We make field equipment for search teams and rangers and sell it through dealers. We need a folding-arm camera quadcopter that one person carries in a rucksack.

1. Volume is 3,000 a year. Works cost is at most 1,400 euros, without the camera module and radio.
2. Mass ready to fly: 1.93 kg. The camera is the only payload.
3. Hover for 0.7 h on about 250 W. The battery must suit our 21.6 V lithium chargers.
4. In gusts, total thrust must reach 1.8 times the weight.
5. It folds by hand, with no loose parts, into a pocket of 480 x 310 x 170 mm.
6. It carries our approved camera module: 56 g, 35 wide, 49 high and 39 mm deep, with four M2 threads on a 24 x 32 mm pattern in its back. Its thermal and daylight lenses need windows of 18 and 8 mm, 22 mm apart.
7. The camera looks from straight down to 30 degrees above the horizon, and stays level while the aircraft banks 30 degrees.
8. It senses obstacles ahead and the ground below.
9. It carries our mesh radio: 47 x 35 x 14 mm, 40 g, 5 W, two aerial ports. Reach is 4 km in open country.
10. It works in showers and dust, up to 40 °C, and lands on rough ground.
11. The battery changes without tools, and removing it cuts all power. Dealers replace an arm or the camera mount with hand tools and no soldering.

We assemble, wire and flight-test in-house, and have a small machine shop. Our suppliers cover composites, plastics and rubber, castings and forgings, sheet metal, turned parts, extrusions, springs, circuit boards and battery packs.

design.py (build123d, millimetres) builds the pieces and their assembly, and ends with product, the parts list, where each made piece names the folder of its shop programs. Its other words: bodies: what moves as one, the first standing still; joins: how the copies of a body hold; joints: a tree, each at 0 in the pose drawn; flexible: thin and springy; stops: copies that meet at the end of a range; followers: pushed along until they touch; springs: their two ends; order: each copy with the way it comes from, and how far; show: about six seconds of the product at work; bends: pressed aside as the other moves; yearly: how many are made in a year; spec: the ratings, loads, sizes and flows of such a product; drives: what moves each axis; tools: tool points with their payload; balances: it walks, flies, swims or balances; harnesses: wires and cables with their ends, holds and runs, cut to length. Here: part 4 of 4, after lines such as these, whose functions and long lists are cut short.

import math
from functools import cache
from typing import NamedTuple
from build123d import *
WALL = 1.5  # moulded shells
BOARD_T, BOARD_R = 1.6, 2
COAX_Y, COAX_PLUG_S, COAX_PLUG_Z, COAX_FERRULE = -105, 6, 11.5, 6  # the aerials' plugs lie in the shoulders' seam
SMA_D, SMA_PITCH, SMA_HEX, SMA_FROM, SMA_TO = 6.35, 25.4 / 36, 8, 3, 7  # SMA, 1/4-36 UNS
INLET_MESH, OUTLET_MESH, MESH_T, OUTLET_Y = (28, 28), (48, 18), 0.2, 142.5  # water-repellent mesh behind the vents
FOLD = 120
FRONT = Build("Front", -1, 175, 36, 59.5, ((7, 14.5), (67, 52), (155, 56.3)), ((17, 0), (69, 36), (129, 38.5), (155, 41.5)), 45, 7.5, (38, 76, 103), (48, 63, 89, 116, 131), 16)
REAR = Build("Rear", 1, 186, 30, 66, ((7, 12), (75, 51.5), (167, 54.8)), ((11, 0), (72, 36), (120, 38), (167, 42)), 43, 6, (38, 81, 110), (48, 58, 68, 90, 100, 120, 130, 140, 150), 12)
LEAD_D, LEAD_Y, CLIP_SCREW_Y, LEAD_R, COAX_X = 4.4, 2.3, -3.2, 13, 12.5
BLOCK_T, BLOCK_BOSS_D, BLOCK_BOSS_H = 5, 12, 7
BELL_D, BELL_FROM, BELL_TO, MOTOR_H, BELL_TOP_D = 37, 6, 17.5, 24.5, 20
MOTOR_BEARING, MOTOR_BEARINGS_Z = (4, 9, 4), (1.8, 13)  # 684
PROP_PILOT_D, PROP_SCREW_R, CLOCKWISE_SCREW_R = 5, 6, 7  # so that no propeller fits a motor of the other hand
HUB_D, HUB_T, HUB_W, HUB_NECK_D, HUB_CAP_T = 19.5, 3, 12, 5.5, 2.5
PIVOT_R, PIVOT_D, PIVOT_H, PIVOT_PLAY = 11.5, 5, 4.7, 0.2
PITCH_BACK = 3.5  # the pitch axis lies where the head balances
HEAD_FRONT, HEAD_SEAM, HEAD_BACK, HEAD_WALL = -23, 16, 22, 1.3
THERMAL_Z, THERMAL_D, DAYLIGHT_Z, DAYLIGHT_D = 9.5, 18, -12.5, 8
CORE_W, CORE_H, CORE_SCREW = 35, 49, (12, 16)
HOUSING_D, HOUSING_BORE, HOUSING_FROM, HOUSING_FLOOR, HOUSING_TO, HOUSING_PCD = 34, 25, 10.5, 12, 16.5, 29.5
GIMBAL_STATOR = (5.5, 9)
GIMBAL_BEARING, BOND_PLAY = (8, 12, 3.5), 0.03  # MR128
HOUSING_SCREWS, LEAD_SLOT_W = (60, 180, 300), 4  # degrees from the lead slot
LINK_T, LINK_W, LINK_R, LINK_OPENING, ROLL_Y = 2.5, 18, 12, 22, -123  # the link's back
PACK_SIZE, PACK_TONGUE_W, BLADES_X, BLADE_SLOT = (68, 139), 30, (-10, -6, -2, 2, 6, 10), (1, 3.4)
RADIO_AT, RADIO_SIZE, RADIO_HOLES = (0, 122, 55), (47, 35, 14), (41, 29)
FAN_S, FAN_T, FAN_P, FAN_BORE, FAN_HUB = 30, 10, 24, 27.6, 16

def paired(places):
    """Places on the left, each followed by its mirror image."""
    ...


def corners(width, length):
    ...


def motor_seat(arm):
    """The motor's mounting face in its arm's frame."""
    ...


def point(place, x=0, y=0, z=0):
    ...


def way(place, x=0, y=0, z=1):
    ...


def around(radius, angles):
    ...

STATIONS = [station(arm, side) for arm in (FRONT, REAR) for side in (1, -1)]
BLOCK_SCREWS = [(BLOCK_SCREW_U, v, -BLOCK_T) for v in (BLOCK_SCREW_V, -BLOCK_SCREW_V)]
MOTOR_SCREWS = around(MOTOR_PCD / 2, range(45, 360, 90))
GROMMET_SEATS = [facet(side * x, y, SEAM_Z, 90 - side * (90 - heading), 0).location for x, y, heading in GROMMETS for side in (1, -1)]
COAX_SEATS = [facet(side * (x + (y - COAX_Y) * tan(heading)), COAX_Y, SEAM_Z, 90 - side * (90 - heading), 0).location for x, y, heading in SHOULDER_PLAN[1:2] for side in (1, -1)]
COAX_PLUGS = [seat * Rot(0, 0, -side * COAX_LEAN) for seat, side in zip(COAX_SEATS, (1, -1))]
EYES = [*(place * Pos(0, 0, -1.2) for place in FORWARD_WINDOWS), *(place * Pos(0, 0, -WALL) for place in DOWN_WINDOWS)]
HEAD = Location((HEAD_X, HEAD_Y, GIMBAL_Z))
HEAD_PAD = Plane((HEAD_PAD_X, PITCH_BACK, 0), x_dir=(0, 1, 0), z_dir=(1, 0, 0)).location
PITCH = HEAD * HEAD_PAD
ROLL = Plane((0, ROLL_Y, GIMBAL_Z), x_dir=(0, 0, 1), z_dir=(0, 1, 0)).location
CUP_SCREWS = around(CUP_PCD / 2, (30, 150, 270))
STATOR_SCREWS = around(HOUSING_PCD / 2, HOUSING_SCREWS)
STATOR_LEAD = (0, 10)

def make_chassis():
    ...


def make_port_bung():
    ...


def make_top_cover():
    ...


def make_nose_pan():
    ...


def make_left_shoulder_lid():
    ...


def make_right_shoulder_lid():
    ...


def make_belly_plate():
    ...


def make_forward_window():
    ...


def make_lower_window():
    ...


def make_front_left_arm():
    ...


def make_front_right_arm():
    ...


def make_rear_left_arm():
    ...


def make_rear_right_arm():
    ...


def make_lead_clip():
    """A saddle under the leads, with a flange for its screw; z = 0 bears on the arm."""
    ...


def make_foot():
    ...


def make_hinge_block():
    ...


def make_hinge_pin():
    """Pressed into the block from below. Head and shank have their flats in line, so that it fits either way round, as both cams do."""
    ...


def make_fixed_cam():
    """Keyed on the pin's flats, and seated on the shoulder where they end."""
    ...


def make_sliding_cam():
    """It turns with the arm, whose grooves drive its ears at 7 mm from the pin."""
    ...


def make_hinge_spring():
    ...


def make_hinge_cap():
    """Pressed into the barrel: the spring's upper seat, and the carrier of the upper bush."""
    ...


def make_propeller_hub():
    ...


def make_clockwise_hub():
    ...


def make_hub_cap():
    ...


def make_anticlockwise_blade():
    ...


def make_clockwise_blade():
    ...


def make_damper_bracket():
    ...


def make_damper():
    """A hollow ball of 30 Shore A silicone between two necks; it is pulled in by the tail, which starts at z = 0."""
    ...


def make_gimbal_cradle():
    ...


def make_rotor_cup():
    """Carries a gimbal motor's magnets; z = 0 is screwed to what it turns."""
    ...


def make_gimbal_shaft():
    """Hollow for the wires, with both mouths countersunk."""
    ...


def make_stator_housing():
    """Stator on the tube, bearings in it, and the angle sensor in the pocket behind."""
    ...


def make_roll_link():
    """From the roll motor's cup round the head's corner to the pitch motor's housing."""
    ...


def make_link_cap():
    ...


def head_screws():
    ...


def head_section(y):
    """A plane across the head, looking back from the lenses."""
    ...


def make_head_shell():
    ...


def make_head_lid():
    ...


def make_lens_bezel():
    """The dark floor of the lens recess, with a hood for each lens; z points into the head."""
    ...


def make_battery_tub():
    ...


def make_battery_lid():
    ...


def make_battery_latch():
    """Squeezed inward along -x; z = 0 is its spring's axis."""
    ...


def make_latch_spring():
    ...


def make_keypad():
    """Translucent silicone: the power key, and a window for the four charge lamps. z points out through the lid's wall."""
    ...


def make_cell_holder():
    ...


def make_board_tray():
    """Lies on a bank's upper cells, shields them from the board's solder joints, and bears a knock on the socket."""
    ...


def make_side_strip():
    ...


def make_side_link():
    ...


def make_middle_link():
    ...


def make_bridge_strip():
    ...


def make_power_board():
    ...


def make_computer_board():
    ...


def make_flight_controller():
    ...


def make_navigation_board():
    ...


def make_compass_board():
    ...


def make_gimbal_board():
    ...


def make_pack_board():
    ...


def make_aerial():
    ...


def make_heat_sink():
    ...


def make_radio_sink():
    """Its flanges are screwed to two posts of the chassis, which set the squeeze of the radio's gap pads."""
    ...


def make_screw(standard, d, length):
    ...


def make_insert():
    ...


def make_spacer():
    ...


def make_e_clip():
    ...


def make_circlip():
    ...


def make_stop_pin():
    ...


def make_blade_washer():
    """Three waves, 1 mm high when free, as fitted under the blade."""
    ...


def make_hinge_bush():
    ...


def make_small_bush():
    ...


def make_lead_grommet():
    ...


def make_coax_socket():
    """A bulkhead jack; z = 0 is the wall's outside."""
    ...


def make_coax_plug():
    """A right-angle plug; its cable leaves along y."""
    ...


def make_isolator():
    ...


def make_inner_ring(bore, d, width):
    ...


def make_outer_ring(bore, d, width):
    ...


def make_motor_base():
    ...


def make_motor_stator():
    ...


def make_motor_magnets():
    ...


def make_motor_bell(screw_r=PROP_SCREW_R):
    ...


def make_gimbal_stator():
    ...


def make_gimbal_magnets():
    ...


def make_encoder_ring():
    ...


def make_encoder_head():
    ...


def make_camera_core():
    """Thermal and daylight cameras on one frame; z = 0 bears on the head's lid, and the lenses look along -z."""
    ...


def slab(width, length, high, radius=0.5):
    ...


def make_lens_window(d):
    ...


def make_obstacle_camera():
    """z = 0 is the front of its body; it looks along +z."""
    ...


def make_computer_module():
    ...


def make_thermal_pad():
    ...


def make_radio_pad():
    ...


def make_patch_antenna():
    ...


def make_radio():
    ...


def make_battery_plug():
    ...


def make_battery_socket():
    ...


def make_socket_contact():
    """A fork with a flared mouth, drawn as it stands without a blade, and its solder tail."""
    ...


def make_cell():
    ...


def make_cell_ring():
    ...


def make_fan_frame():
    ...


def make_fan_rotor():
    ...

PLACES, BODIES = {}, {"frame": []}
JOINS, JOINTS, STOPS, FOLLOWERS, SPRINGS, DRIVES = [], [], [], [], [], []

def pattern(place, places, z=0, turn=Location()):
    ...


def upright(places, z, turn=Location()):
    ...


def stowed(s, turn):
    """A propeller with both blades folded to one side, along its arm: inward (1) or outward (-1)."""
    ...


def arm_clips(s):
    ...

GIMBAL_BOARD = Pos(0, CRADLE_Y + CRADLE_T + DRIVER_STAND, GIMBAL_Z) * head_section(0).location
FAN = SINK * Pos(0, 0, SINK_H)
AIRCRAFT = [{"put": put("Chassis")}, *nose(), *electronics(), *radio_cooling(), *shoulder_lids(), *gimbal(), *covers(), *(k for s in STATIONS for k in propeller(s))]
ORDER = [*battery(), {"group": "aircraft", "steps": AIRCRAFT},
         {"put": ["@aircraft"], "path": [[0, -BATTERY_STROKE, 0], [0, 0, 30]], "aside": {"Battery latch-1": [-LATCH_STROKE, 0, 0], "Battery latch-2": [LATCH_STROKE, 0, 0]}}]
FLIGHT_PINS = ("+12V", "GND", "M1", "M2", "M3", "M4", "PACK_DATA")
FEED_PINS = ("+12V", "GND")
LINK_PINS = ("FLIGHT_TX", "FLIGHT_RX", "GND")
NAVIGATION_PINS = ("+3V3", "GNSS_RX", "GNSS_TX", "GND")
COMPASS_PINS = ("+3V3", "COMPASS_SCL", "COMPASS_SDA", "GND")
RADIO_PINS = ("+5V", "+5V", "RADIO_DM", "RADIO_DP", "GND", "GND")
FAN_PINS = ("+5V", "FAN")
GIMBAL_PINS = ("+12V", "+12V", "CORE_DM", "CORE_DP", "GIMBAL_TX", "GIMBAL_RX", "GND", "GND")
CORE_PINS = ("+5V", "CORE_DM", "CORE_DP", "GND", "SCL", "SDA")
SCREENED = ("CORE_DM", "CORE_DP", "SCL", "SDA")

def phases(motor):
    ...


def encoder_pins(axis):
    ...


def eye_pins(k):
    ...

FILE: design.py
def wires(a, b, nets, size, amps, colours=("red", "black", "white")):
    """Pin to pin between two ends, in the colours of supplies, of returns and phases, and of signals."""
    kinds = [0 if net[0] == "+" else 1 if net.endswith(("GND", "FAN", "_U", "_V", "_W")) else 2 for net in nets]
    return [[net, f"{a}.{k}", f"{b}.{k}", f"{size} {colours[kind]}", amps if kind < 2 else 0.01] for k, (net, kind) in enumerate(zip(nets, kinds), 1)]


def socket(board, number, **more):
    return {"board": f"{board}-1", "ref": f"J{number}", **more}


def lead(copy, place, at, out=(0, 0, 1), by="lead", **more):
    return {"on": copy, "by": by, "at": point(place, *at), "out": way(place, *out), **more}


def dab(copy, place, at, along, by="glue"):
    return {"by": by, "on": copy, "at": point(place, *at), "along": way(place, *along)}


def jumper(name, after, a, b, nets, size, amps, *way_between):
    return {"name": name, "after": after, "ends": {"a": a, "b": b}, "runs": [{"via": ["a", *way_between, "b"], "cover": "twisted"}], "wires": wires("a", "b", nets, size, amps)}


def coax(a, b):
    return [{"kind": "coax", "d": 1.13, "from": a, "to": b}]


def arm_harness(k, s):
    """Three phases loop round the inner side of the fold; in front, the aerial's cable arches over the hinge and joins them."""
    def on_arm(x, y, z):
        return point(s.place, x, y * s.hand, z)

    def round_hinge(u, v, z):
        return point(s.block, u, v * s.hand, z)

    arm, seat, entry, front = f"{s.name} arm-1", s.place * motor_seat(s.arm), GROMMET_SEATS[k - 1], s.arm is FRONT
    before = sum(len(t.arm.clips) for t in STATIONS[:k - 1])
    ends = {"board": socket("Power board", k + 1, fitted_in_place=True, keyed="each reaches only its own corner"),
            "motor": lead(f"Motor base-{k}", seat, (-LEAD_R, 0, 0), (-0.6, 0, -0.8), row=way(seat, 0, 1, 0), pitch=2)}
    holds = {"grommet": {"by": f"Lead grommet-{k}", "at": point(entry, z=-WALL / 2), "along": way(entry)},
             **{f"clip {n}": {"by": f"Lead clip-{before + n}", "at": point(clip, 0, LEAD_Y, -LEAD_D / 2), "along": way(clip, 1, 0, 0)} for n, clip in enumerate(arm_clips(s), 1)}}
    harness = {"name": f"{s.name} leads", "after": f"Lead grommet-{k}", "ends": ends, "holds": holds, "wires": wires("board", "motor", phases(f"M{k}"), "AWG20 silicone", 6)}
    if not front:
        return {**harness, "runs": [["board", 33, "grommet", 85, round_hinge(17, 12, -4), round_hinge(17, -6, -4), on_arm(22, 2.5, 5), "clip 1",
                                     50, "clip 2", 29, "clip 3", 65, on_arm(150, 0, 45), "motor"]]}
    ends["plug"] = lead(f"Coax socket-{k}", COAX_PLUGS[k - 1], (0, COAX_FERRULE, COAX_PLUG_Z), (0, 1, 0), "SMA", drawn=f"Coax plug-{k}", after=f"Coax plug-{k}",
                        fitted_in_place=True)
    ends["aerial"] = {"board": f"Aerial-{k}", "ref": "J1", "by": "solder", "out": way(seat, 0.5, 0, 1)}
    holds["entry"] = dab(arm, s.place, (COAX_X, 0, 17), (0, 0, 1))  # potted in its hole
    return {**harness, "cables": coax("plug", "aerial"), "runs": [
        ["board", 58, [s.side * 30, -52, 63], [s.side * 45, -62, 62], "grommet", 88, round_hinge(-1, 26, -3), round_hinge(9, 13, -5), round_hinge(11, -6, -5), on_arm(22, 2.5, 4), "clip 1",
         46, "clip 2", 27, "clip 3", 61, on_arm(145, 0, 43.5), "motor"],
        ["plug", 60, [s.side * 86, -91, 89], "entry", 35, on_arm(21, -1, 8), "clip 1"], ["clip 3", 84, on_arm(145, 3.8, 43.5), point(seat, -10, 3.8 * s.hand, -7.5), "aerial"]]}


def radio_harness(k, side):
    port = lead("Radio-1", Pos(RADIO_AT), (side * 14, -RADIO_SIZE[1] / 2 + 4, RADIO_SIZE[2]), by="U.FL", exit=[0, -1, 0], row=[1, 0, 0])
    return {"name": f"Aerial pigtail {k}", "after": "@front right foot", "ends": {"radio": port, "jack": lead(f"Coax socket-{k}", COAX_SEATS[k - 1], (0, 0, -5), (0, 0, -1))},
            "holds": {name: dab("Chassis-1", Location(), (side * 48.6, y, 57), (0, 1, 0), "tape") for name, y in (("aft", 30), ("fore", -25))}, "cables": coax("radio", "jack"),
            "runs": [["radio", 95, [side * 30, 85, 69], [side * 40, 58, 68], "aft", 56, "fore", 100, [side * 48, -50, 67], [side * 58, -75, 67], [side * 66, -96, 63], "jack"]]}


def eye_harness(k, place):
    side = 1 if k % 2 else -1
    return jumper(f"Obstacle camera lead {k}", "@computer", lead(f"Obstacle camera-{k}", place, (0, 0, -6), (0, 0, -1), row=way(place, 1, 0, 0), pitch=0.8),
                  socket("Computer board", 5 + k, keyed="label"), eye_pins(k), "AWG30 PTFE", 0.08,
                  130 if k < 3 else 120, [side * 62, -124, 60], [side * 62, -97, 62 + k], [side * 55, -72 + 2 * k, 72])


def gimbal_harnesses():
    """The camera's wires twist in both hollow shafts; the pitch motor's and its encoder's run beside them along the link.

    Each lead is threaded bare as its unit goes in, before the link cap and the cradle close its way, and gets its housing at the board.
    Those along the link are tied to it, and held by a peelable dab of silicone in the housing's slot; all are held by another in the board's hole.
    """
    def loom(name, after, start, number, nets, size, amps, lane, *way_between):
        up, out = lane
        holds = {"slot": dab("Stator housing-2", PITCH, (15.5, up, HOUSING_TO - LEAD_SLOT_W / 2 + out), (1, 0, 0)),
                 "link": {"tie": "Roll link-1", "at": point(ROLL, 1.8 * up, 22.2, -6.8), "along": way(ROLL, 0, 1, -1), "after": "@head"},
                 "hub": {**dab("Gimbal board-1", GIMBAL_BOARD, (3 * out, 2 * up, BOARD_T / 2), (0, 0, 1)), "after": "Gimbal board-1"}}
        run = ["unit", *way_between, "hub", 30, "board"]
        screened = [{"kind": "micro-coax", "d": 0.35, "from": "unit", "to": "board", "cores": [[net, str(k), str(k), "black", 0.01]]}  # AWG40, 45 ohm; the screens join GND at both ends
                    for k, net in enumerate(nets, 1) if net in SCREENED]
        return {"name": name, "after": after, "ends": {"unit": start, "board": socket("Gimbal board", number, after="Gimbal board-1", fitted_in_place=True, keyed="label")},
                "holds": {key: hold for key, hold in holds.items() if key in run}, "runs": [run], "cables": screened,
                "wires": [wire for wire in wires("unit", "board", nets, f"{size} flex", amps, ("brown", "black", "grey")) if wire[0] not in SCREENED]}

    def coil(k, place):
        return lead(f"Gimbal stator-{k}", place, (*STATOR_LEAD, GIMBAL_STATOR[1] + 0.9), row=way(place, 1, 0, 0), pitch=0.7)

    def sensor(k, place):
        return lead(f"Encoder head-{k}", place, (0, -9.5, HOUSING_FLOOR + 0.8), row=way(place, 1, 0, 0), pitch=0.7)

    along_link = ("slot", 21, "link", 54, point(ROLL, 0, 7, -6), point(ROLL, 0, 0, 1), point(ROLL, 0, 0, 14))
    return [loom("Camera lead", "@camera", lead("Camera core-1", HEAD, (10.5, PITCH_BACK, 0), (1, 0, 0), row=[0, 1, 0], pitch=0.7), 2, CORE_PINS, "AWG32", 0.4, (0, 0.9),
                 49, point(PITCH, 0, 0, 4), point(PITCH, -0.5, 0, 15), point(PITCH, 4.5, 0, 19.5), *along_link),
            loom("Pitch motor lead", "@pitch stator", coil(2, PITCH), 3, phases("PITCH"), "AWG30", 0.5, (1, -0.7), 23, point(PITCH, 3, 9, 15), point(PITCH, 8.5, 3, 14.5), *along_link),
            loom("Pitch encoder lead", "@pitch stator", sensor(2, PITCH), 4, encoder_pins("PITCH"), "AWG32", 0.02, (-1, -0.7), 21, point(PITCH, 3, -8.5, 16), point(PITCH, 8.5, -3, 15), *along_link),
            loom("Roll motor lead", "@roll stator", coil(1, ROLL), 5, phases("ROLL"), "AWG30", 0.5, (1.4, 0.3), 20),
            loom("Roll encoder lead", "@roll stator", sensor(1, ROLL), 6, encoder_pins("ROLL"), "AWG32", 0.02, (-1.4, 0.3), 16)]


# Rails:  21.6 V, 12 A hovering: twelve cells, through the pack board's three 20 A fuses and cut-off and the blade connector, to the power board.
#         The flight controller reads the pack's current, allows 40 A for 2 s and then holds it to the cells' 24 A. The pack's key, or pulling the pack, cuts everything.
#         12 V, 3 A: the power board's converter, to its gate drivers, the flight controller, the computer board and, through that, the gimbal board.
#         5 V, 3 A: the computer board's converter, to its module, the radio, the fan and the obstacle cameras.
#         5 V, 2 A: the gimbal board's converter, to the camera core.
#         3.3 V: a regulator on each board for its logic; the flight controller's also feeds the navigation board, the computer board's the compass and card, the gimbal board's both encoders.
# Drives: each rotor has a six-transistor bridge with a shunt that limits it to 10 A on the power board, an MR30 plug and its arm's leads; it stops when the throttle signal does.
#         Each gimbal motor (0.5 A) has a bridge, and each encoder a timer input, on the gimbal board; the gimbal loom reaches them and the camera.
#         The fan has a low-side switch on the computer board. There are no brakes and no stop button.
HARNESSES = [
    *(arm_harness(k, s) for k, s in enumerate(STATIONS, 1)), radio_harness(1, 1), radio_harness(2, -1), *(eye_harness(k, place) for k, place in enumerate(EYES, 1)), *gimbal_harnesses(),
    jumper("Throttle lead", "@flight", socket("Power board", 6), socket("Flight controller", 1), FLIGHT_PINS, "AWG28 silicone", 0.2, 35),
    jumper("Computer feed", "@computer", socket("Power board", 7), socket("Computer board", 1), FEED_PINS, "AWG22 silicone", 2.3, 60),
    jumper("Telemetry lead", "@computer", socket("Flight controller", 3), socket("Computer board", 2), LINK_PINS, "AWG28 silicone", 0.02, 105, [24, 30, 84]),
    jumper("Radio lead", "@computer", socket("Computer board", 3, keyed="black housing"),
           lead("Radio-1", Pos(RADIO_AT), (0, -RADIO_SIZE[1] / 2, 8), (0, -1, 0), "JST GH 6", row=[1, 0, 0], keyed="black housing"),
           RADIO_PINS, "AWG28 silicone", 0.5, 125, [-22, 60, 73], [-12, 84, 72]),
    jumper("Fan lead", "Fan frame-1", socket("Computer board", 4), lead("Fan frame-1", FAN, (FAN_S / 2, 0, 2), (1, 0, 0), row=[0, 1, 0], pitch=1), FAN_PINS, "AWG30 PTFE", 0.14, 29),
    jumper("Gimbal lead", "@gimbal", socket("Computer board", 5), socket("Gimbal board", 1), GIMBAL_PINS, "AWG30 silicone", 0.6, 34),
    jumper("Navigation lead", "@gimbal", socket("Flight controller", 2), socket("Navigation board", 1), NAVIGATION_PINS, "AWG28 silicone", 0.05, 90, [8, 80, 84], [14, 62, 78]),
    jumper("Compass lead", "@computer", socket("Compass board", 1), socket("Computer board", 10), COMPASS_PINS, "AWG30 PTFE", 0.01, 108, [-62, -112, 62], [-62, -97, 68], [-50, -70, 78], [-34, -64, 84]),
]

if __name__ == "__main__":
    assembly = Compound(children=[
        *[place * make_chassis() for place in PLACES["Chassis"]],  # Chassis
        *[place * make_top_cover() for place in PLACES["Top cover"]],  # Top cover
        *[place * make_nose_pan() for place in PLACES["Nose pan"]],  # Nose pan
        *[place * make_left_shoulder_lid() for place in PLACES["Left shoulder lid"]],  # Left shoulder lid
        *[place * make_right_shoulder_lid() for place in PLACES["Right shoulder lid"]],  # Right shoulder lid
        *[place * make_belly_plate() for place in PLACES["Belly plate"]],  # Belly plate
        *[place * make_port_bung() for place in PLACES["Port bung"]],  # Port bung
        *[place * make_forward_window() for place in PLACES["Forward window"]],  # Forward window
        *[place * make_lower_window() for place in PLACES["Lower window"]],  # Lower window
        *[place * make_front_left_arm() for place in PLACES["Front left arm"]],  # Front left arm
        *[place * make_front_right_arm() for place in PLACES["Front right arm"]],  # Front right arm
        *[place * make_rear_left_arm() for place in PLACES["Rear left arm"]],  # Rear left arm
        *[place * make_rear_right_arm() for place in PLACES["Rear right arm"]],  # Rear right arm
        *[place * make_lead_clip() for place in PLACES["Lead clip"]],  # Lead clip
        *[place * make_foot() for place in PLACES["Foot"]],  # Foot
        *[place * make_hinge_block() for place in PLACES["Hinge block"]],  # Hinge block
        *[place * make_hinge_pin() for place in PLACES["Hinge pin"]],  # Hinge pin
        *[place * make_fixed_cam() for place in PLACES["Fixed cam"]],  # Fixed cam
        *[place * make_sliding_cam() for place in PLACES["Sliding cam"]],  # Sliding cam
        *[place * make_hinge_spring() for place in PLACES["Hinge spring"]],  # Hinge spring
        *[place * make_hinge_cap() for place in PLACES["Hinge cap"]],  # Hinge cap
        *[place * make_propeller_hub() for place in PLACES["Propeller hub"]],  # Propeller hub
        *[place * make_clockwise_hub() for place in PLACES["Clockwise hub"]],  # Clockwise hub
        *[place * make_hub_cap() for place in PLACES["Hub cap"]],  # Hub cap
        *[place * make_anticlockwise_blade() for place in PLACES["Anticlockwise blade"]],  # Anticlockwise blade
        *[place * make_clockwise_blade() for place in PLACES["Clockwise blade"]],  # Clockwise blade
        *[place * make_damper_bracket() for place in PLACES["Damper bracket"]],  # Damper bracket
        *[place * make_damper() for place in PLACES["Damper"]],  # Damper
        *[place * make_gimbal_cradle() for place in PLACES["Gimbal cradle"]],  # Gimbal cradle
        *[place * make_rotor_cup() for place in PLACES["Rotor cup"]],  # Rotor cup
        *[place * make_gimbal_shaft() for place in PLACES["Gimbal shaft"]],  # Gimbal shaft
        *[place * make_stator_housing() for place in PLACES["Stator housing"]],  # Stator housing
        *[place * make_roll_link() for place in PLACES["Roll link"]],  # Roll link
        *[place * make_link_cap() for place in PLACES["Link cap"]],  # Link cap
        *[place * make_head_shell() for place in PLACES["Head shell"]],  # Head shell
        *[place * make_head_lid() for place in PLACES["Head lid"]],  # Head lid
        *[place * make_lens_bezel() for place in PLACES["Lens bezel"]],  # Lens bezel
        *[place * make_battery_tub() for place in PLACES["Battery tub"]],  # Battery tub
        *[place * make_battery_lid() for place in PLACES["Battery lid"]],  # Battery lid
        *[place * make_battery_latch() for place in PLACES["Battery latch"]],  # Battery latch
        *[place * make_latch_spring() for place in PLACES["Latch spring"]],  # Latch spring
        *[place * make_keypad() for place in PLACES["Keypad"]],  # Keypad
        *[place * make_cell_holder() for place in PLACES["Cell holder"]],  # Cell holder
        *[place * make_board_tray() for place in PLACES["Board tray"]],  # Board tray
        *[place * make_side_strip() for place in PLACES["Side strip"]],  # Side strip
        *[place * make_side_link() for place in PLACES["Side link"]],  # Side link
        *[place * make_middle_link() for place in PLACES["Middle link"]],  # Middle link
        *[place * make_bridge_strip() for place in PLACES["Bridge strip"]],  # Bridge strip
        *[place * make_heat_sink() for place in PLACES["Heat sink"]],  # Heat sink
        *[place * make_radio_sink() for place in PLACES["Radio sink"]],  # Radio sink
        *[place * make_power_board() for place in PLACES["Power board"]],  # Power board
        *[place * make_computer_board() for place in PLACES["Computer board"]],  # Computer board
        *[place * make_flight_controller() for place in PLACES["Flight controller"]],  # Flight controller
        *[place * make_navigation_board() for place in PLACES["Navigation board"]],  # Navigation board
        *[place * make_compass_board() for place in PLACES["Compass board"]],  # Compass board
        *[place * make_gimbal_board() for place in PLACES["Gimbal board"]],  # Gimbal board
        *[place * make_pack_board() for place in PLACES["Pack board"]],  # Pack board
        *[place * make_aerial() for place in PLACES["Aerial"]],  # Aerial
        *[place * make_motor_base() for place in PLACES["Motor base"]],  # Motor base
        *[place * make_motor_stator() for place in PLACES["Motor stator"]],  # Motor stator
        *[place * make_motor_magnets() for place in PLACES["Motor magnets"]],  # Motor magnets
        *[place * make_motor_bell() for place in PLACES["Motor bell"]],  # Motor bell
        *[place * make_motor_bell(CLOCKWISE_SCREW_R) for place in PLACES["Clockwise motor bell"]],  # Clockwise motor bell
        *[place * make_outer_ring(*MOTOR_BEARING) for place in PLACES["Motor bearing outer"]],  # Motor bearing outer
        *[place * make_inner_ring(*MOTOR_BEARING) for place in PLACES["Motor bearing inner"]],  # Motor bearing inner
        *[place * make_e_clip() for place in PLACES["Motor clip"]],  # Motor clip
        *[place * make_hinge_bush() for place in PLACES["Hinge bush"]],  # Hinge bush
        *[place * make_small_bush() for place in PLACES["Cap bush"]],  # Cap bush
        *[place * make_e_clip() for place in PLACES["Hinge clip"]],  # Hinge clip
        *[place * make_lead_grommet() for place in PLACES["Lead grommet"]],  # Lead grommet
        *[place * make_gimbal_stator() for place in PLACES["Gimbal stator"]],  # Gimbal stator
        *[place * make_gimbal_magnets() for place in PLACES["Gimbal magnets"]],  # Gimbal magnets
        *[place * make_outer_ring(*GIMBAL_BEARING) for place in PLACES["Gimbal bearing outer"]],  # Gimbal bearing outer
        *[place * make_inner_ring(*GIMBAL_BEARING) for place in PLACES["Gimbal bearing inner"]],  # Gimbal bearing inner
        *[place * make_circlip() for place in PLACES["Shaft circlip"]],  # Shaft circlip
        *[place * make_stop_pin() for place in PLACES["Stop pin"]],  # Stop pin
        *[place * make_small_bush() for place in PLACES["Wire bush"]],  # Wire bush
        *[place * make_blade_washer() for place in PLACES["Blade washer"]],  # Blade washer
        *[place * make_encoder_ring() for place in PLACES["Encoder ring"]],  # Encoder ring
        *[place * make_encoder_head() for place in PLACES["Encoder head"]],  # Encoder head
        *[place * make_camera_core() for place in PLACES["Camera core"]],  # Camera core
        *[place * make_lens_window(THERMAL_D) for place in PLACES["Thermal window"]],  # Thermal window
        *[place * make_lens_window(DAYLIGHT_D) for place in PLACES["Daylight window"]],  # Daylight window
        *[place * make_obstacle_camera() for place in PLACES["Obstacle camera"]],  # Obstacle camera
        *[place * make_computer_module() for place in PLACES["Computer module"]],  # Computer module
        *[place * make_thermal_pad() for place in PLACES["Thermal pad"]],  # Thermal pad
        *[place * make_spacer() for place in PLACES["Spacer"]],  # Spacer
        *[place * make_fan_frame() for place in PLACES["Fan frame"]],  # Fan frame
        *[place * make_fan_rotor() for place in PLACES["Fan rotor"]],  # Fan rotor
        *[place * slab(*INLET_MESH, MESH_T) for place in PLACES["Inlet mesh"]],  # Inlet mesh
        *[place * slab(*OUTLET_MESH, MESH_T) for place in PLACES["Outlet mesh"]],  # Outlet mesh
        *[place * make_radio() for place in PLACES["Radio"]],  # Radio
        *[place * make_radio_pad() for place in PLACES["Radio pad"]],  # Radio pad
        *[place * make_patch_antenna() for place in PLACES["Patch antenna"]],  # Patch antenna
        *[place * make_isolator() for place in PLACES["Isolator"]],  # Isolator
        *[place * make_coax_socket() for place in PLACES["Coax socket"]],  # Coax socket
        *[place * make_coax_plug() for place in PLACES["Coax plug"]],  # Coax plug
        *[place * make_battery_plug() for place in PLACES["Battery plug"]],  # Battery plug
        *[place * make_battery_socket() for place in PLACES["Battery socket"]],  # Battery socket
        *[place * make_socket_contact() for place in PLACES["Socket contact"]],  # Socket contact
        *[place * make_cell() for place in PLACES["Cell"]],  # Cell
        *[place * make_cell_ring() for place in PLACES["Cell ring"]],  # Cell ring
        *[place * make_insert() for place in PLACES["Insert"]],  # Insert
        *[place * make_screw("TAPPING", 2.2, 6.5) for place in PLACES["Tapping screw"]],  # Tapping screw
        *[place * make_screw("TAPPING", 2.2, 9.5) for place in PLACES["Long tapping screw"]],  # Long tapping screw
        *[place * make_screw("ISO7380", 3, 6) for place in PLACES["Motor screw"]],  # Motor screw
        *[place * make_screw("ISO7380", 3, FRONT.screw) for place in PLACES["Front module screw"]],  # Front module screw
        *[place * make_screw("ISO7380", 3, REAR.screw) for place in PLACES["Rear module screw"]],  # Rear module screw
        *[place * make_screw("ISO10642", 2.5, 8) for place in PLACES["Blade screw"]],  # Blade screw
        *[place * make_screw("ISO4762", 2.5, 10) for place in PLACES["Gimbal screw"]],  # Gimbal screw
        *[place * make_screw("ISO7380", 2.5, 16) for place in PLACES["Fan screw"]],  # Fan screw
        *[place * make_screw("ISO7045", 2, 5) for place in PLACES["Cup screw"]],  # Cup screw
        *[place * make_screw("ISO7045", 2, 8) for place in PLACES["Link screw"]],  # Link screw
        *[place * make_screw("ISO4762", 1.6, 6) for place in PLACES["Head screw"]],  # Head screw
    ])


def made(folder, material, finish, **more):
    return {"folder": folder, "material": material, "finish": finish, **more}


def unit(name, material, finish, grams, **more):
    return {"bought": name, "material": material, "finish": finish, "grams": grams, **more}


def tapped_holes(d, places, depth):
    return [{"male": False, "d": d, "pitch": PITCHES[d], "from": point(place), "to": point(place, z=depth)} for place in places]


PITCHES = {1.6: 0.35, 2: 0.4, 2.5: 0.45, 3: 0.5}
SMA_THREAD = {"d": SMA_D, "pitch": SMA_PITCH, "from": [0, 0, SMA_FROM], "to": [0, 0, SMA_TO]}
GREY, DARK, BLACK, SMOKED = "#6a6e74 plastic", "#45474b plastic", "#202225 plastic", "#14161a plastic"
MOTOR = "brushless outrunner motor 3108, 450 KV, 25 V 10 A, shaft 4, propeller screws 12 apart or, for clockwise rotors, 14"
GIMBAL_MOTOR = "frameless gimbal motor 2603, 12 V 0.5 A, 0.025 N m"
ENCODER = "off-axis magnetic encoder, ring 8 x 11, PWM output, 3.3 V"
COOLING_FAN = "cooling fan with brushless motor, 30 x 30 x 10, 5 V 0.7 W"
SMALL_BUSH_NAME = "flanged plain bush 4 x 5.5 x 4, flange 9.5, plastic"
BLADE_SOCKET = "battery blade socket, 6 sprung ways at 4 mm, 20 A each, board mount"
ROTORS = [f"{s.name.lower()} rotor" for s in STATIONS]


def spun(turns):
    return {name: 360 * turns for name in (*ROTORS, "fan")}


PACKED = {name: value + 360 * 9 * (name in ROTORS) for s in STATIONS for name, value in stowed(s, s.arm.ahead).items()}

product = {
    "name": "Folding-arm camera quadcopter",
    "yearly": 3000,
    "pieces": {
        "Chassis": made("chassis", "PA6-GF30", DARK),
        "Top cover": made("top_cover", "PC-ABS", GREY),
        "Nose pan": made("nose_pan", "PC-ABS", GREY),
        "Left shoulder lid": made("left_shoulder_lid", "PC-ABS", GREY),
        "Right shoulder lid": made("right_shoulder_lid", "PC-ABS", GREY),
        "Belly plate": made("belly_plate", "PA6-GF30", BLACK),
        "Port bung": made("port_bung", "silicone", "dark grey rubber"),
        "Forward window": made("forward_window", "PC", SMOKED),
        "Lower window": made("lower_window", "PC", SMOKED),
        "Front left arm": made("front_left_arm", "PA6-GF30", BLACK),
        "Front right arm": made("front_right_arm", "PA6-GF30", BLACK),
        "Rear left arm": made("rear_left_arm", "PA6-GF30", BLACK),
        "Rear right arm": made("rear_right_arm", "PA6-GF30", BLACK),
        "Lead clip": made("lead_clip", "PA6", BLACK),
        "Foot": made("foot", "PA6", BLACK),
        "Hinge block": made("hinge_block", "aluminium A380", "aluminium", threads=tapped_holes(3, [Pos(screw) for screw in BLOCK_SCREWS], BLOCK_T)),
        "Hinge pin": made("hinge_pin", "stainless steel 420", "stainless steel"),
        "Fixed cam": made("fixed_cam", "stainless steel 420", "stainless steel"),  # both cams go in with NLGI 2 PTFE grease
        "Sliding cam": made("sliding_cam", "stainless steel 420", "stainless steel"),
        "Hinge spring": made("hinge_spring", "spring steel", "steel"),
        "Hinge cap": made("hinge_cap", "acetal (POM)", BLACK),
        "Propeller hub": made("propeller_hub", "aluminium A380", "black paint", threads=tapped_holes(2.5, upright(paired([(PIVOT_R, 0)]), 0), HUB_T + PIVOT_H)),
        "Clockwise hub": made("clockwise_hub", "aluminium A380", "black paint", threads=tapped_holes(2.5, upright(paired([(PIVOT_R, 0)]), 0), HUB_T + PIVOT_H)),
        "Hub cap": made("hub_cap", "aluminium 5052-H32", "black anodised"),
        "Anticlockwise blade": made("anticlockwise_blade", "PA6-GF30", BLACK),
        "Clockwise blade": made("clockwise_blade", "PA6-GF30", BLACK),
        "Damper bracket": made("damper_bracket", "aluminium 6063-T6", "grey anodised"),
        "Damper": made("damper", "silicone", "black rubber"),
        "Gimbal cradle": made("gimbal_cradle", "PA6-GF30", BLACK),
        "Rotor cup": made("rotor_cup", "aluminium 6061-T6", "black anodised"),
        "Gimbal shaft": made("gimbal_shaft", "stainless steel 303", "stainless steel"),
        "Stator housing": made("stator_housing", "aluminium 6061-T6", "black anodised", threads=tapped_holes(2, upright(STATOR_SCREWS, HOUSING_FROM), HOUSING_TO - HOUSING_FROM)),
        "Roll link": made("roll_link", "aluminium 5052-H32", "black anodised", threads=tapped_holes(2, pattern(ROLL, CUP_SCREWS), -LINK_T)),
        "Link cap": made("link_cap", "PC-ABS", BLACK),
        "Head shell": made("head_shell", "aluminium A380", "#7d8186 paint",
                           threads=tapped_holes(2, pattern(HEAD_PAD, CUP_SCREWS), -3.5) + tapped_holes(1.6, pattern(head_section(HEAD_SEAM).location, head_screws()), -5)),
        "Head lid": made("head_lid", "aluminium A380", "#45484c paint"),
        "Lens bezel": made("lens_bezel", "PC-ABS", BLACK),
        "Battery tub": made("battery_tub", "PC V0", DARK),
        "Battery lid": made("battery_lid", "PC V0", DARK),
        "Battery latch": made("battery_latch", "acetal (POM)", BLACK),
        "Latch spring": made("latch_spring", "stainless steel 304", "stainless steel"),
        "Keypad": made("keypad", "silicone", "#b8bcc0 rubber"),
        "Cell holder": made("cell_holder", "PC-ABS V0", BLACK),
        "Board tray": made("board_tray", "PC-ABS V0", BLACK),
        "Side strip": made("side_strip", "copper", "copper"),
        "Side link": made("side_link", "copper", "copper"),
        "Middle link": made("middle_link", "copper", "copper"),
        "Bridge strip": made("bridge_strip", "copper", "copper"),
        "Heat sink": made("heat_sink", "aluminium 6063-T6", "black anodised"),
        "Radio sink": made("radio_sink", "aluminium 6063-T6", "black anodised"),
        "Power board": made("power_board", "FR4", "green"),
        "Computer board": made("computer_board", "FR4", "green"),
        "Flight controller": made("flight_controller", "FR4", "green"),

        "Navigation board": made("navigation_board", "FR4", "green"),
        "Compass board": made("compass_board", "FR4", "green"),
        "Gimbal board": made("gimbal_board", "FR4", "green"),
        "Pack board": made("pack_board", "FR4", "green"),
        "Aerial": made("aerial", "FR4", "green"),
        "Motor base": unit(MOTOR, "aluminium 7075", "black anodised", 11, threads=tapped_holes(3, upright(MOTOR_SCREWS, 0), 4.2)),
        "Motor stator": unit(MOTOR, "copper on silicon steel", "copper", 30),
        "Motor magnets": unit(MOTOR, "steel and neodymium", "#c9d0d6 paint", 17),
        "Motor bell": unit(MOTOR, "aluminium and steel", "grey anodised", 9, threads=tapped_holes(3, upright(around(PROP_SCREW_R, (90, -90)), MOTOR_H), -4.5)),
        "Clockwise motor bell": unit(MOTOR, "aluminium and steel", "grey anodised", 9, threads=tapped_holes(3, upright(around(CLOCKWISE_SCREW_R, (90, -90)), MOTOR_H), -4.5)),
        "Motor bearing outer": unit(MOTOR, "bearing steel", "steel", 0.7),
        "Motor bearing inner": unit(MOTOR, "bearing steel", "steel", 0.3),
        "Motor clip": unit(MOTOR, "spring steel", "blackened steel", 0.1),
        "Hinge bush": unit("flanged plain bush 6 x 8 x 4, flange 12, plastic", "filled pa6 with solid lubricant", "dark grey plastic", 0.22),
        "Cap bush": unit(SMALL_BUSH_NAME, "filled pa6 with solid lubricant", "dark grey plastic", 0.12),
        "Hinge clip": {"bought": "DIN6799 3.2", "flexible": True},
        "Lead grommet": unit("silicone lead grommet 8 x 4 for a 1.5 mm wall", "silicone", "black rubber", 0.5),
        "Gimbal stator": unit(GIMBAL_MOTOR, "copper on silicon steel", "copper", 8),
        "Gimbal magnets": unit(GIMBAL_MOTOR, "steel and neodymium", "nickel", 4),
        "Gimbal bearing outer": unit("ball bearing MR128ZZ, 8 x 12 x 3.5", "stainless bearing steel", "steel", 0.6),
        "Gimbal bearing inner": unit("ball bearing MR128ZZ, 8 x 12 x 3.5", "stainless bearing steel", "steel", 0.4),
        "Shaft circlip": unit("round wire snap ring DIN 7993 A 8, wire 0.8, groove 7.2", "spring steel", "blackened steel", 0.09, flexible=True),
        "Wire bush": unit(SMALL_BUSH_NAME, "filled pa6 with solid lubricant", "dark grey plastic", 0.12),
        "Stop pin": unit("slotted spring pin ISO 8752 2 x 4, heavy duty", "spring steel", "blackened steel", 0.06),
        "Blade washer": unit("wave spring washer 5 x 9 x 0.1, for 5 mm shaft, 19 N", "spring steel", "steel", 0.035, flexible=True),
        "Encoder ring": unit(ENCODER, "bonded neodymium", "nickel", 0.4),
        "Encoder head": unit(ENCODER, "FR4", "green plastic", 0.3),
        "Camera core": unit("dual camera core, 640 x 512 thermal and 64 MP daylight, with inertial sensor, 5 V 2 W", "aluminium and glass", "black anodised", 56,
                            threads=tapped_holes(2, upright(corners(2 * CORE_SCREW[0], 2 * CORE_SCREW[1]), 0), -5)),
        "Thermal window": unit("germanium window 18 x 1, coated for 8 to 14 um", "germanium", "#39424a paint", 1.4),
        "Daylight window": unit("glass window 8 x 1, coated", "glass", SMOKED, 0.13),
        "Obstacle camera": unit("USB camera module 8.5 x 8.5, global shutter, 5 V 0.4 W, with lead", "plastic and glass", "black plastic", 1.2),
        "Computer module": unit("solder-down computer module 24 x 26, 5 V 5 W", "FR4 under a steel can", "nickel", 5),
        "Thermal pad": unit("soft thermal pad 20 x 20 x 2, 5 W/mK, self-adhesive", "silicone", "blue rubber", 2),
        "Spacer": unit("spacer sleeve 2.2 x 4 x 4, aluminium", "aluminium", "aluminium", 0.09),
        "Fan frame": unit(COOLING_FAN, "pbt, glass-filled", "black plastic", 5.2),
        "Fan rotor": unit(COOLING_FAN, "pbt, glass-filled, on a steel ring magnet", "dark grey plastic", 3.6),
        "Inlet mesh": unit("air filter mesh 28 x 28, water-repellent, with adhesive rim", "polyester fabric", "black fabric", 0.08),
        "Outlet mesh": unit("air filter mesh 48 x 18, water-repellent, with adhesive rim", "polyester fabric", "black fabric", 0.09),
        "Radio": unit("mesh radio module, 1.6 to 2.5 GHz, two aerial ports, 5 V 5 W", "aluminium and FR4", "aluminium", 40),
        "Radio pad": unit("soft thermal pad 15 x 15 x 4, 5 W/mK, self-adhesive", "silicone", "blue rubber", 2.3),
        "Patch antenna": unit("ceramic GNSS patch antenna 25 x 25 x 4", "silvered ceramic", "#c9a27a plastic", 9),
        "Isolator": unit("silicone damping grommet with eyelet, for a 4 mm hole, 1.6 mm board", "silicone", "blue rubber", 0.15),  # the screw clamps the eyelet, drawn as one with it
        "Coax socket": unit("SMA bulkhead jack for 1.13 coax", "gilded brass", "brass", 2.4, threads=[{"male": True, **SMA_THREAD}]),  # its nut clamps the wall, and is drawn as one with it
        "Coax plug": unit("SMA right-angle plug for 1.13 coax", "gilded brass", "brass", 3, threads=[{"male": False, **SMA_THREAD}]),
        "Battery plug": unit("battery blade plug, 6 staggered blades at 4 mm, 20 A each, board mount", "PBT and gilded copper", "black plastic", 4),
        "Battery socket": unit(BLADE_SOCKET, "PBT", "black plastic", 4),
        "Socket contact": unit(BLADE_SOCKET, "gilded beryllium copper", "brass", 0.5, flexible=True),
        "Cell": unit("lithium-ion cell 18650, 3.6 V 4 Ah, 12 A, 20 A for seconds", "nickel-plated steel", "#3f9b5a plastic", 48),
        "Cell ring": unit("insulating ring for 18650 cells, 18 x 10.5 x 0.3, self-adhesive", "fish paper", "#2f5d4a plastic", 0.05),
        "Insert": {"bought": "INSERT M2.5x4"},
        "Tapping screw": {"bought": "TAPPING 2.2x6.5", "finish": "blackened steel"},
        "Long tapping screw": {"bought": "TAPPING 2.2x9.5", "finish": "blackened steel"},
        "Motor screw": {"bought": "ISO7380 M3x6", "finish": "blackened steel"},  # this and all metric screws below have a locking patch
        "Front module screw": {"bought": f"ISO7380 M3x{FRONT.screw}"},
        "Rear module screw": {"bought": f"ISO7380 M3x{REAR.screw}"},
        "Blade screw": {"bought": "ISO10642 M2.5x8", "finish": "blackened steel"},
        "Gimbal screw": {"bought": "ISO4762 M2.5x10"},
        "Fan screw": {"bought": "ISO7380 M2.5x16"},
        "Cup screw": {"bought": "ISO7045 M2x5"},
        "Link screw": {"bought": "ISO7045 M2x8", "finish": "blackened steel"},
        "Head screw": {"bought": "ISO4762 M1.6x6"},
    },
    "bodies": BODIES, "joins": JOINS, "joints": JOINTS, "stops": STOPS, "followers": FOLLOWERS, "springs": SPRINGS, "drives": DRIVES,
    "bends": [[f"Socket contact-{k + 1}", "Battery plug-1"] for k in range(len(BLADES_X))],
    "tools": [{"on": "Head shell-1", "at": point(HEAD, y=HEAD_FRONT), "payload_kg": 0}],
    "balances": True,
    "harnesses": HARNESSES,
    "order": ORDER,
    "show": [
        {"move": {**spun(3), "pitch": 80}, "seconds": 1.2, "steady": True},
        {"move": {**spun(6), "pitch": -20, "roll": 25}, "seconds": 1.2, "steady": True},
        {"move": {**spun(9), "pitch": 0, "roll": -20}, "seconds": 1.2, "steady": True},
        {"move": {**PACKED, "roll": 0}, "seconds": 0.8},
        {"move": {"rear left fold": FOLD, "rear right fold": FOLD}, "seconds": 1},
        {"move": {"front left fold": FOLD, "front right fold": FOLD}, "seconds": 1},
    ],
    "spec": {"grams": 1930, "volts": 21.6, "watts": 250, "run_hours": 0.7,  # hovering at 5100 rpm, on 173 Wh
             "loads": [{"on": f"Motor base-{k + 1}", "newtons": 11.2, "way": [0, 0, 1]} for k in range(len(STATIONS))]},  # full thrust: 0.2 N m at 7800 rpm
}
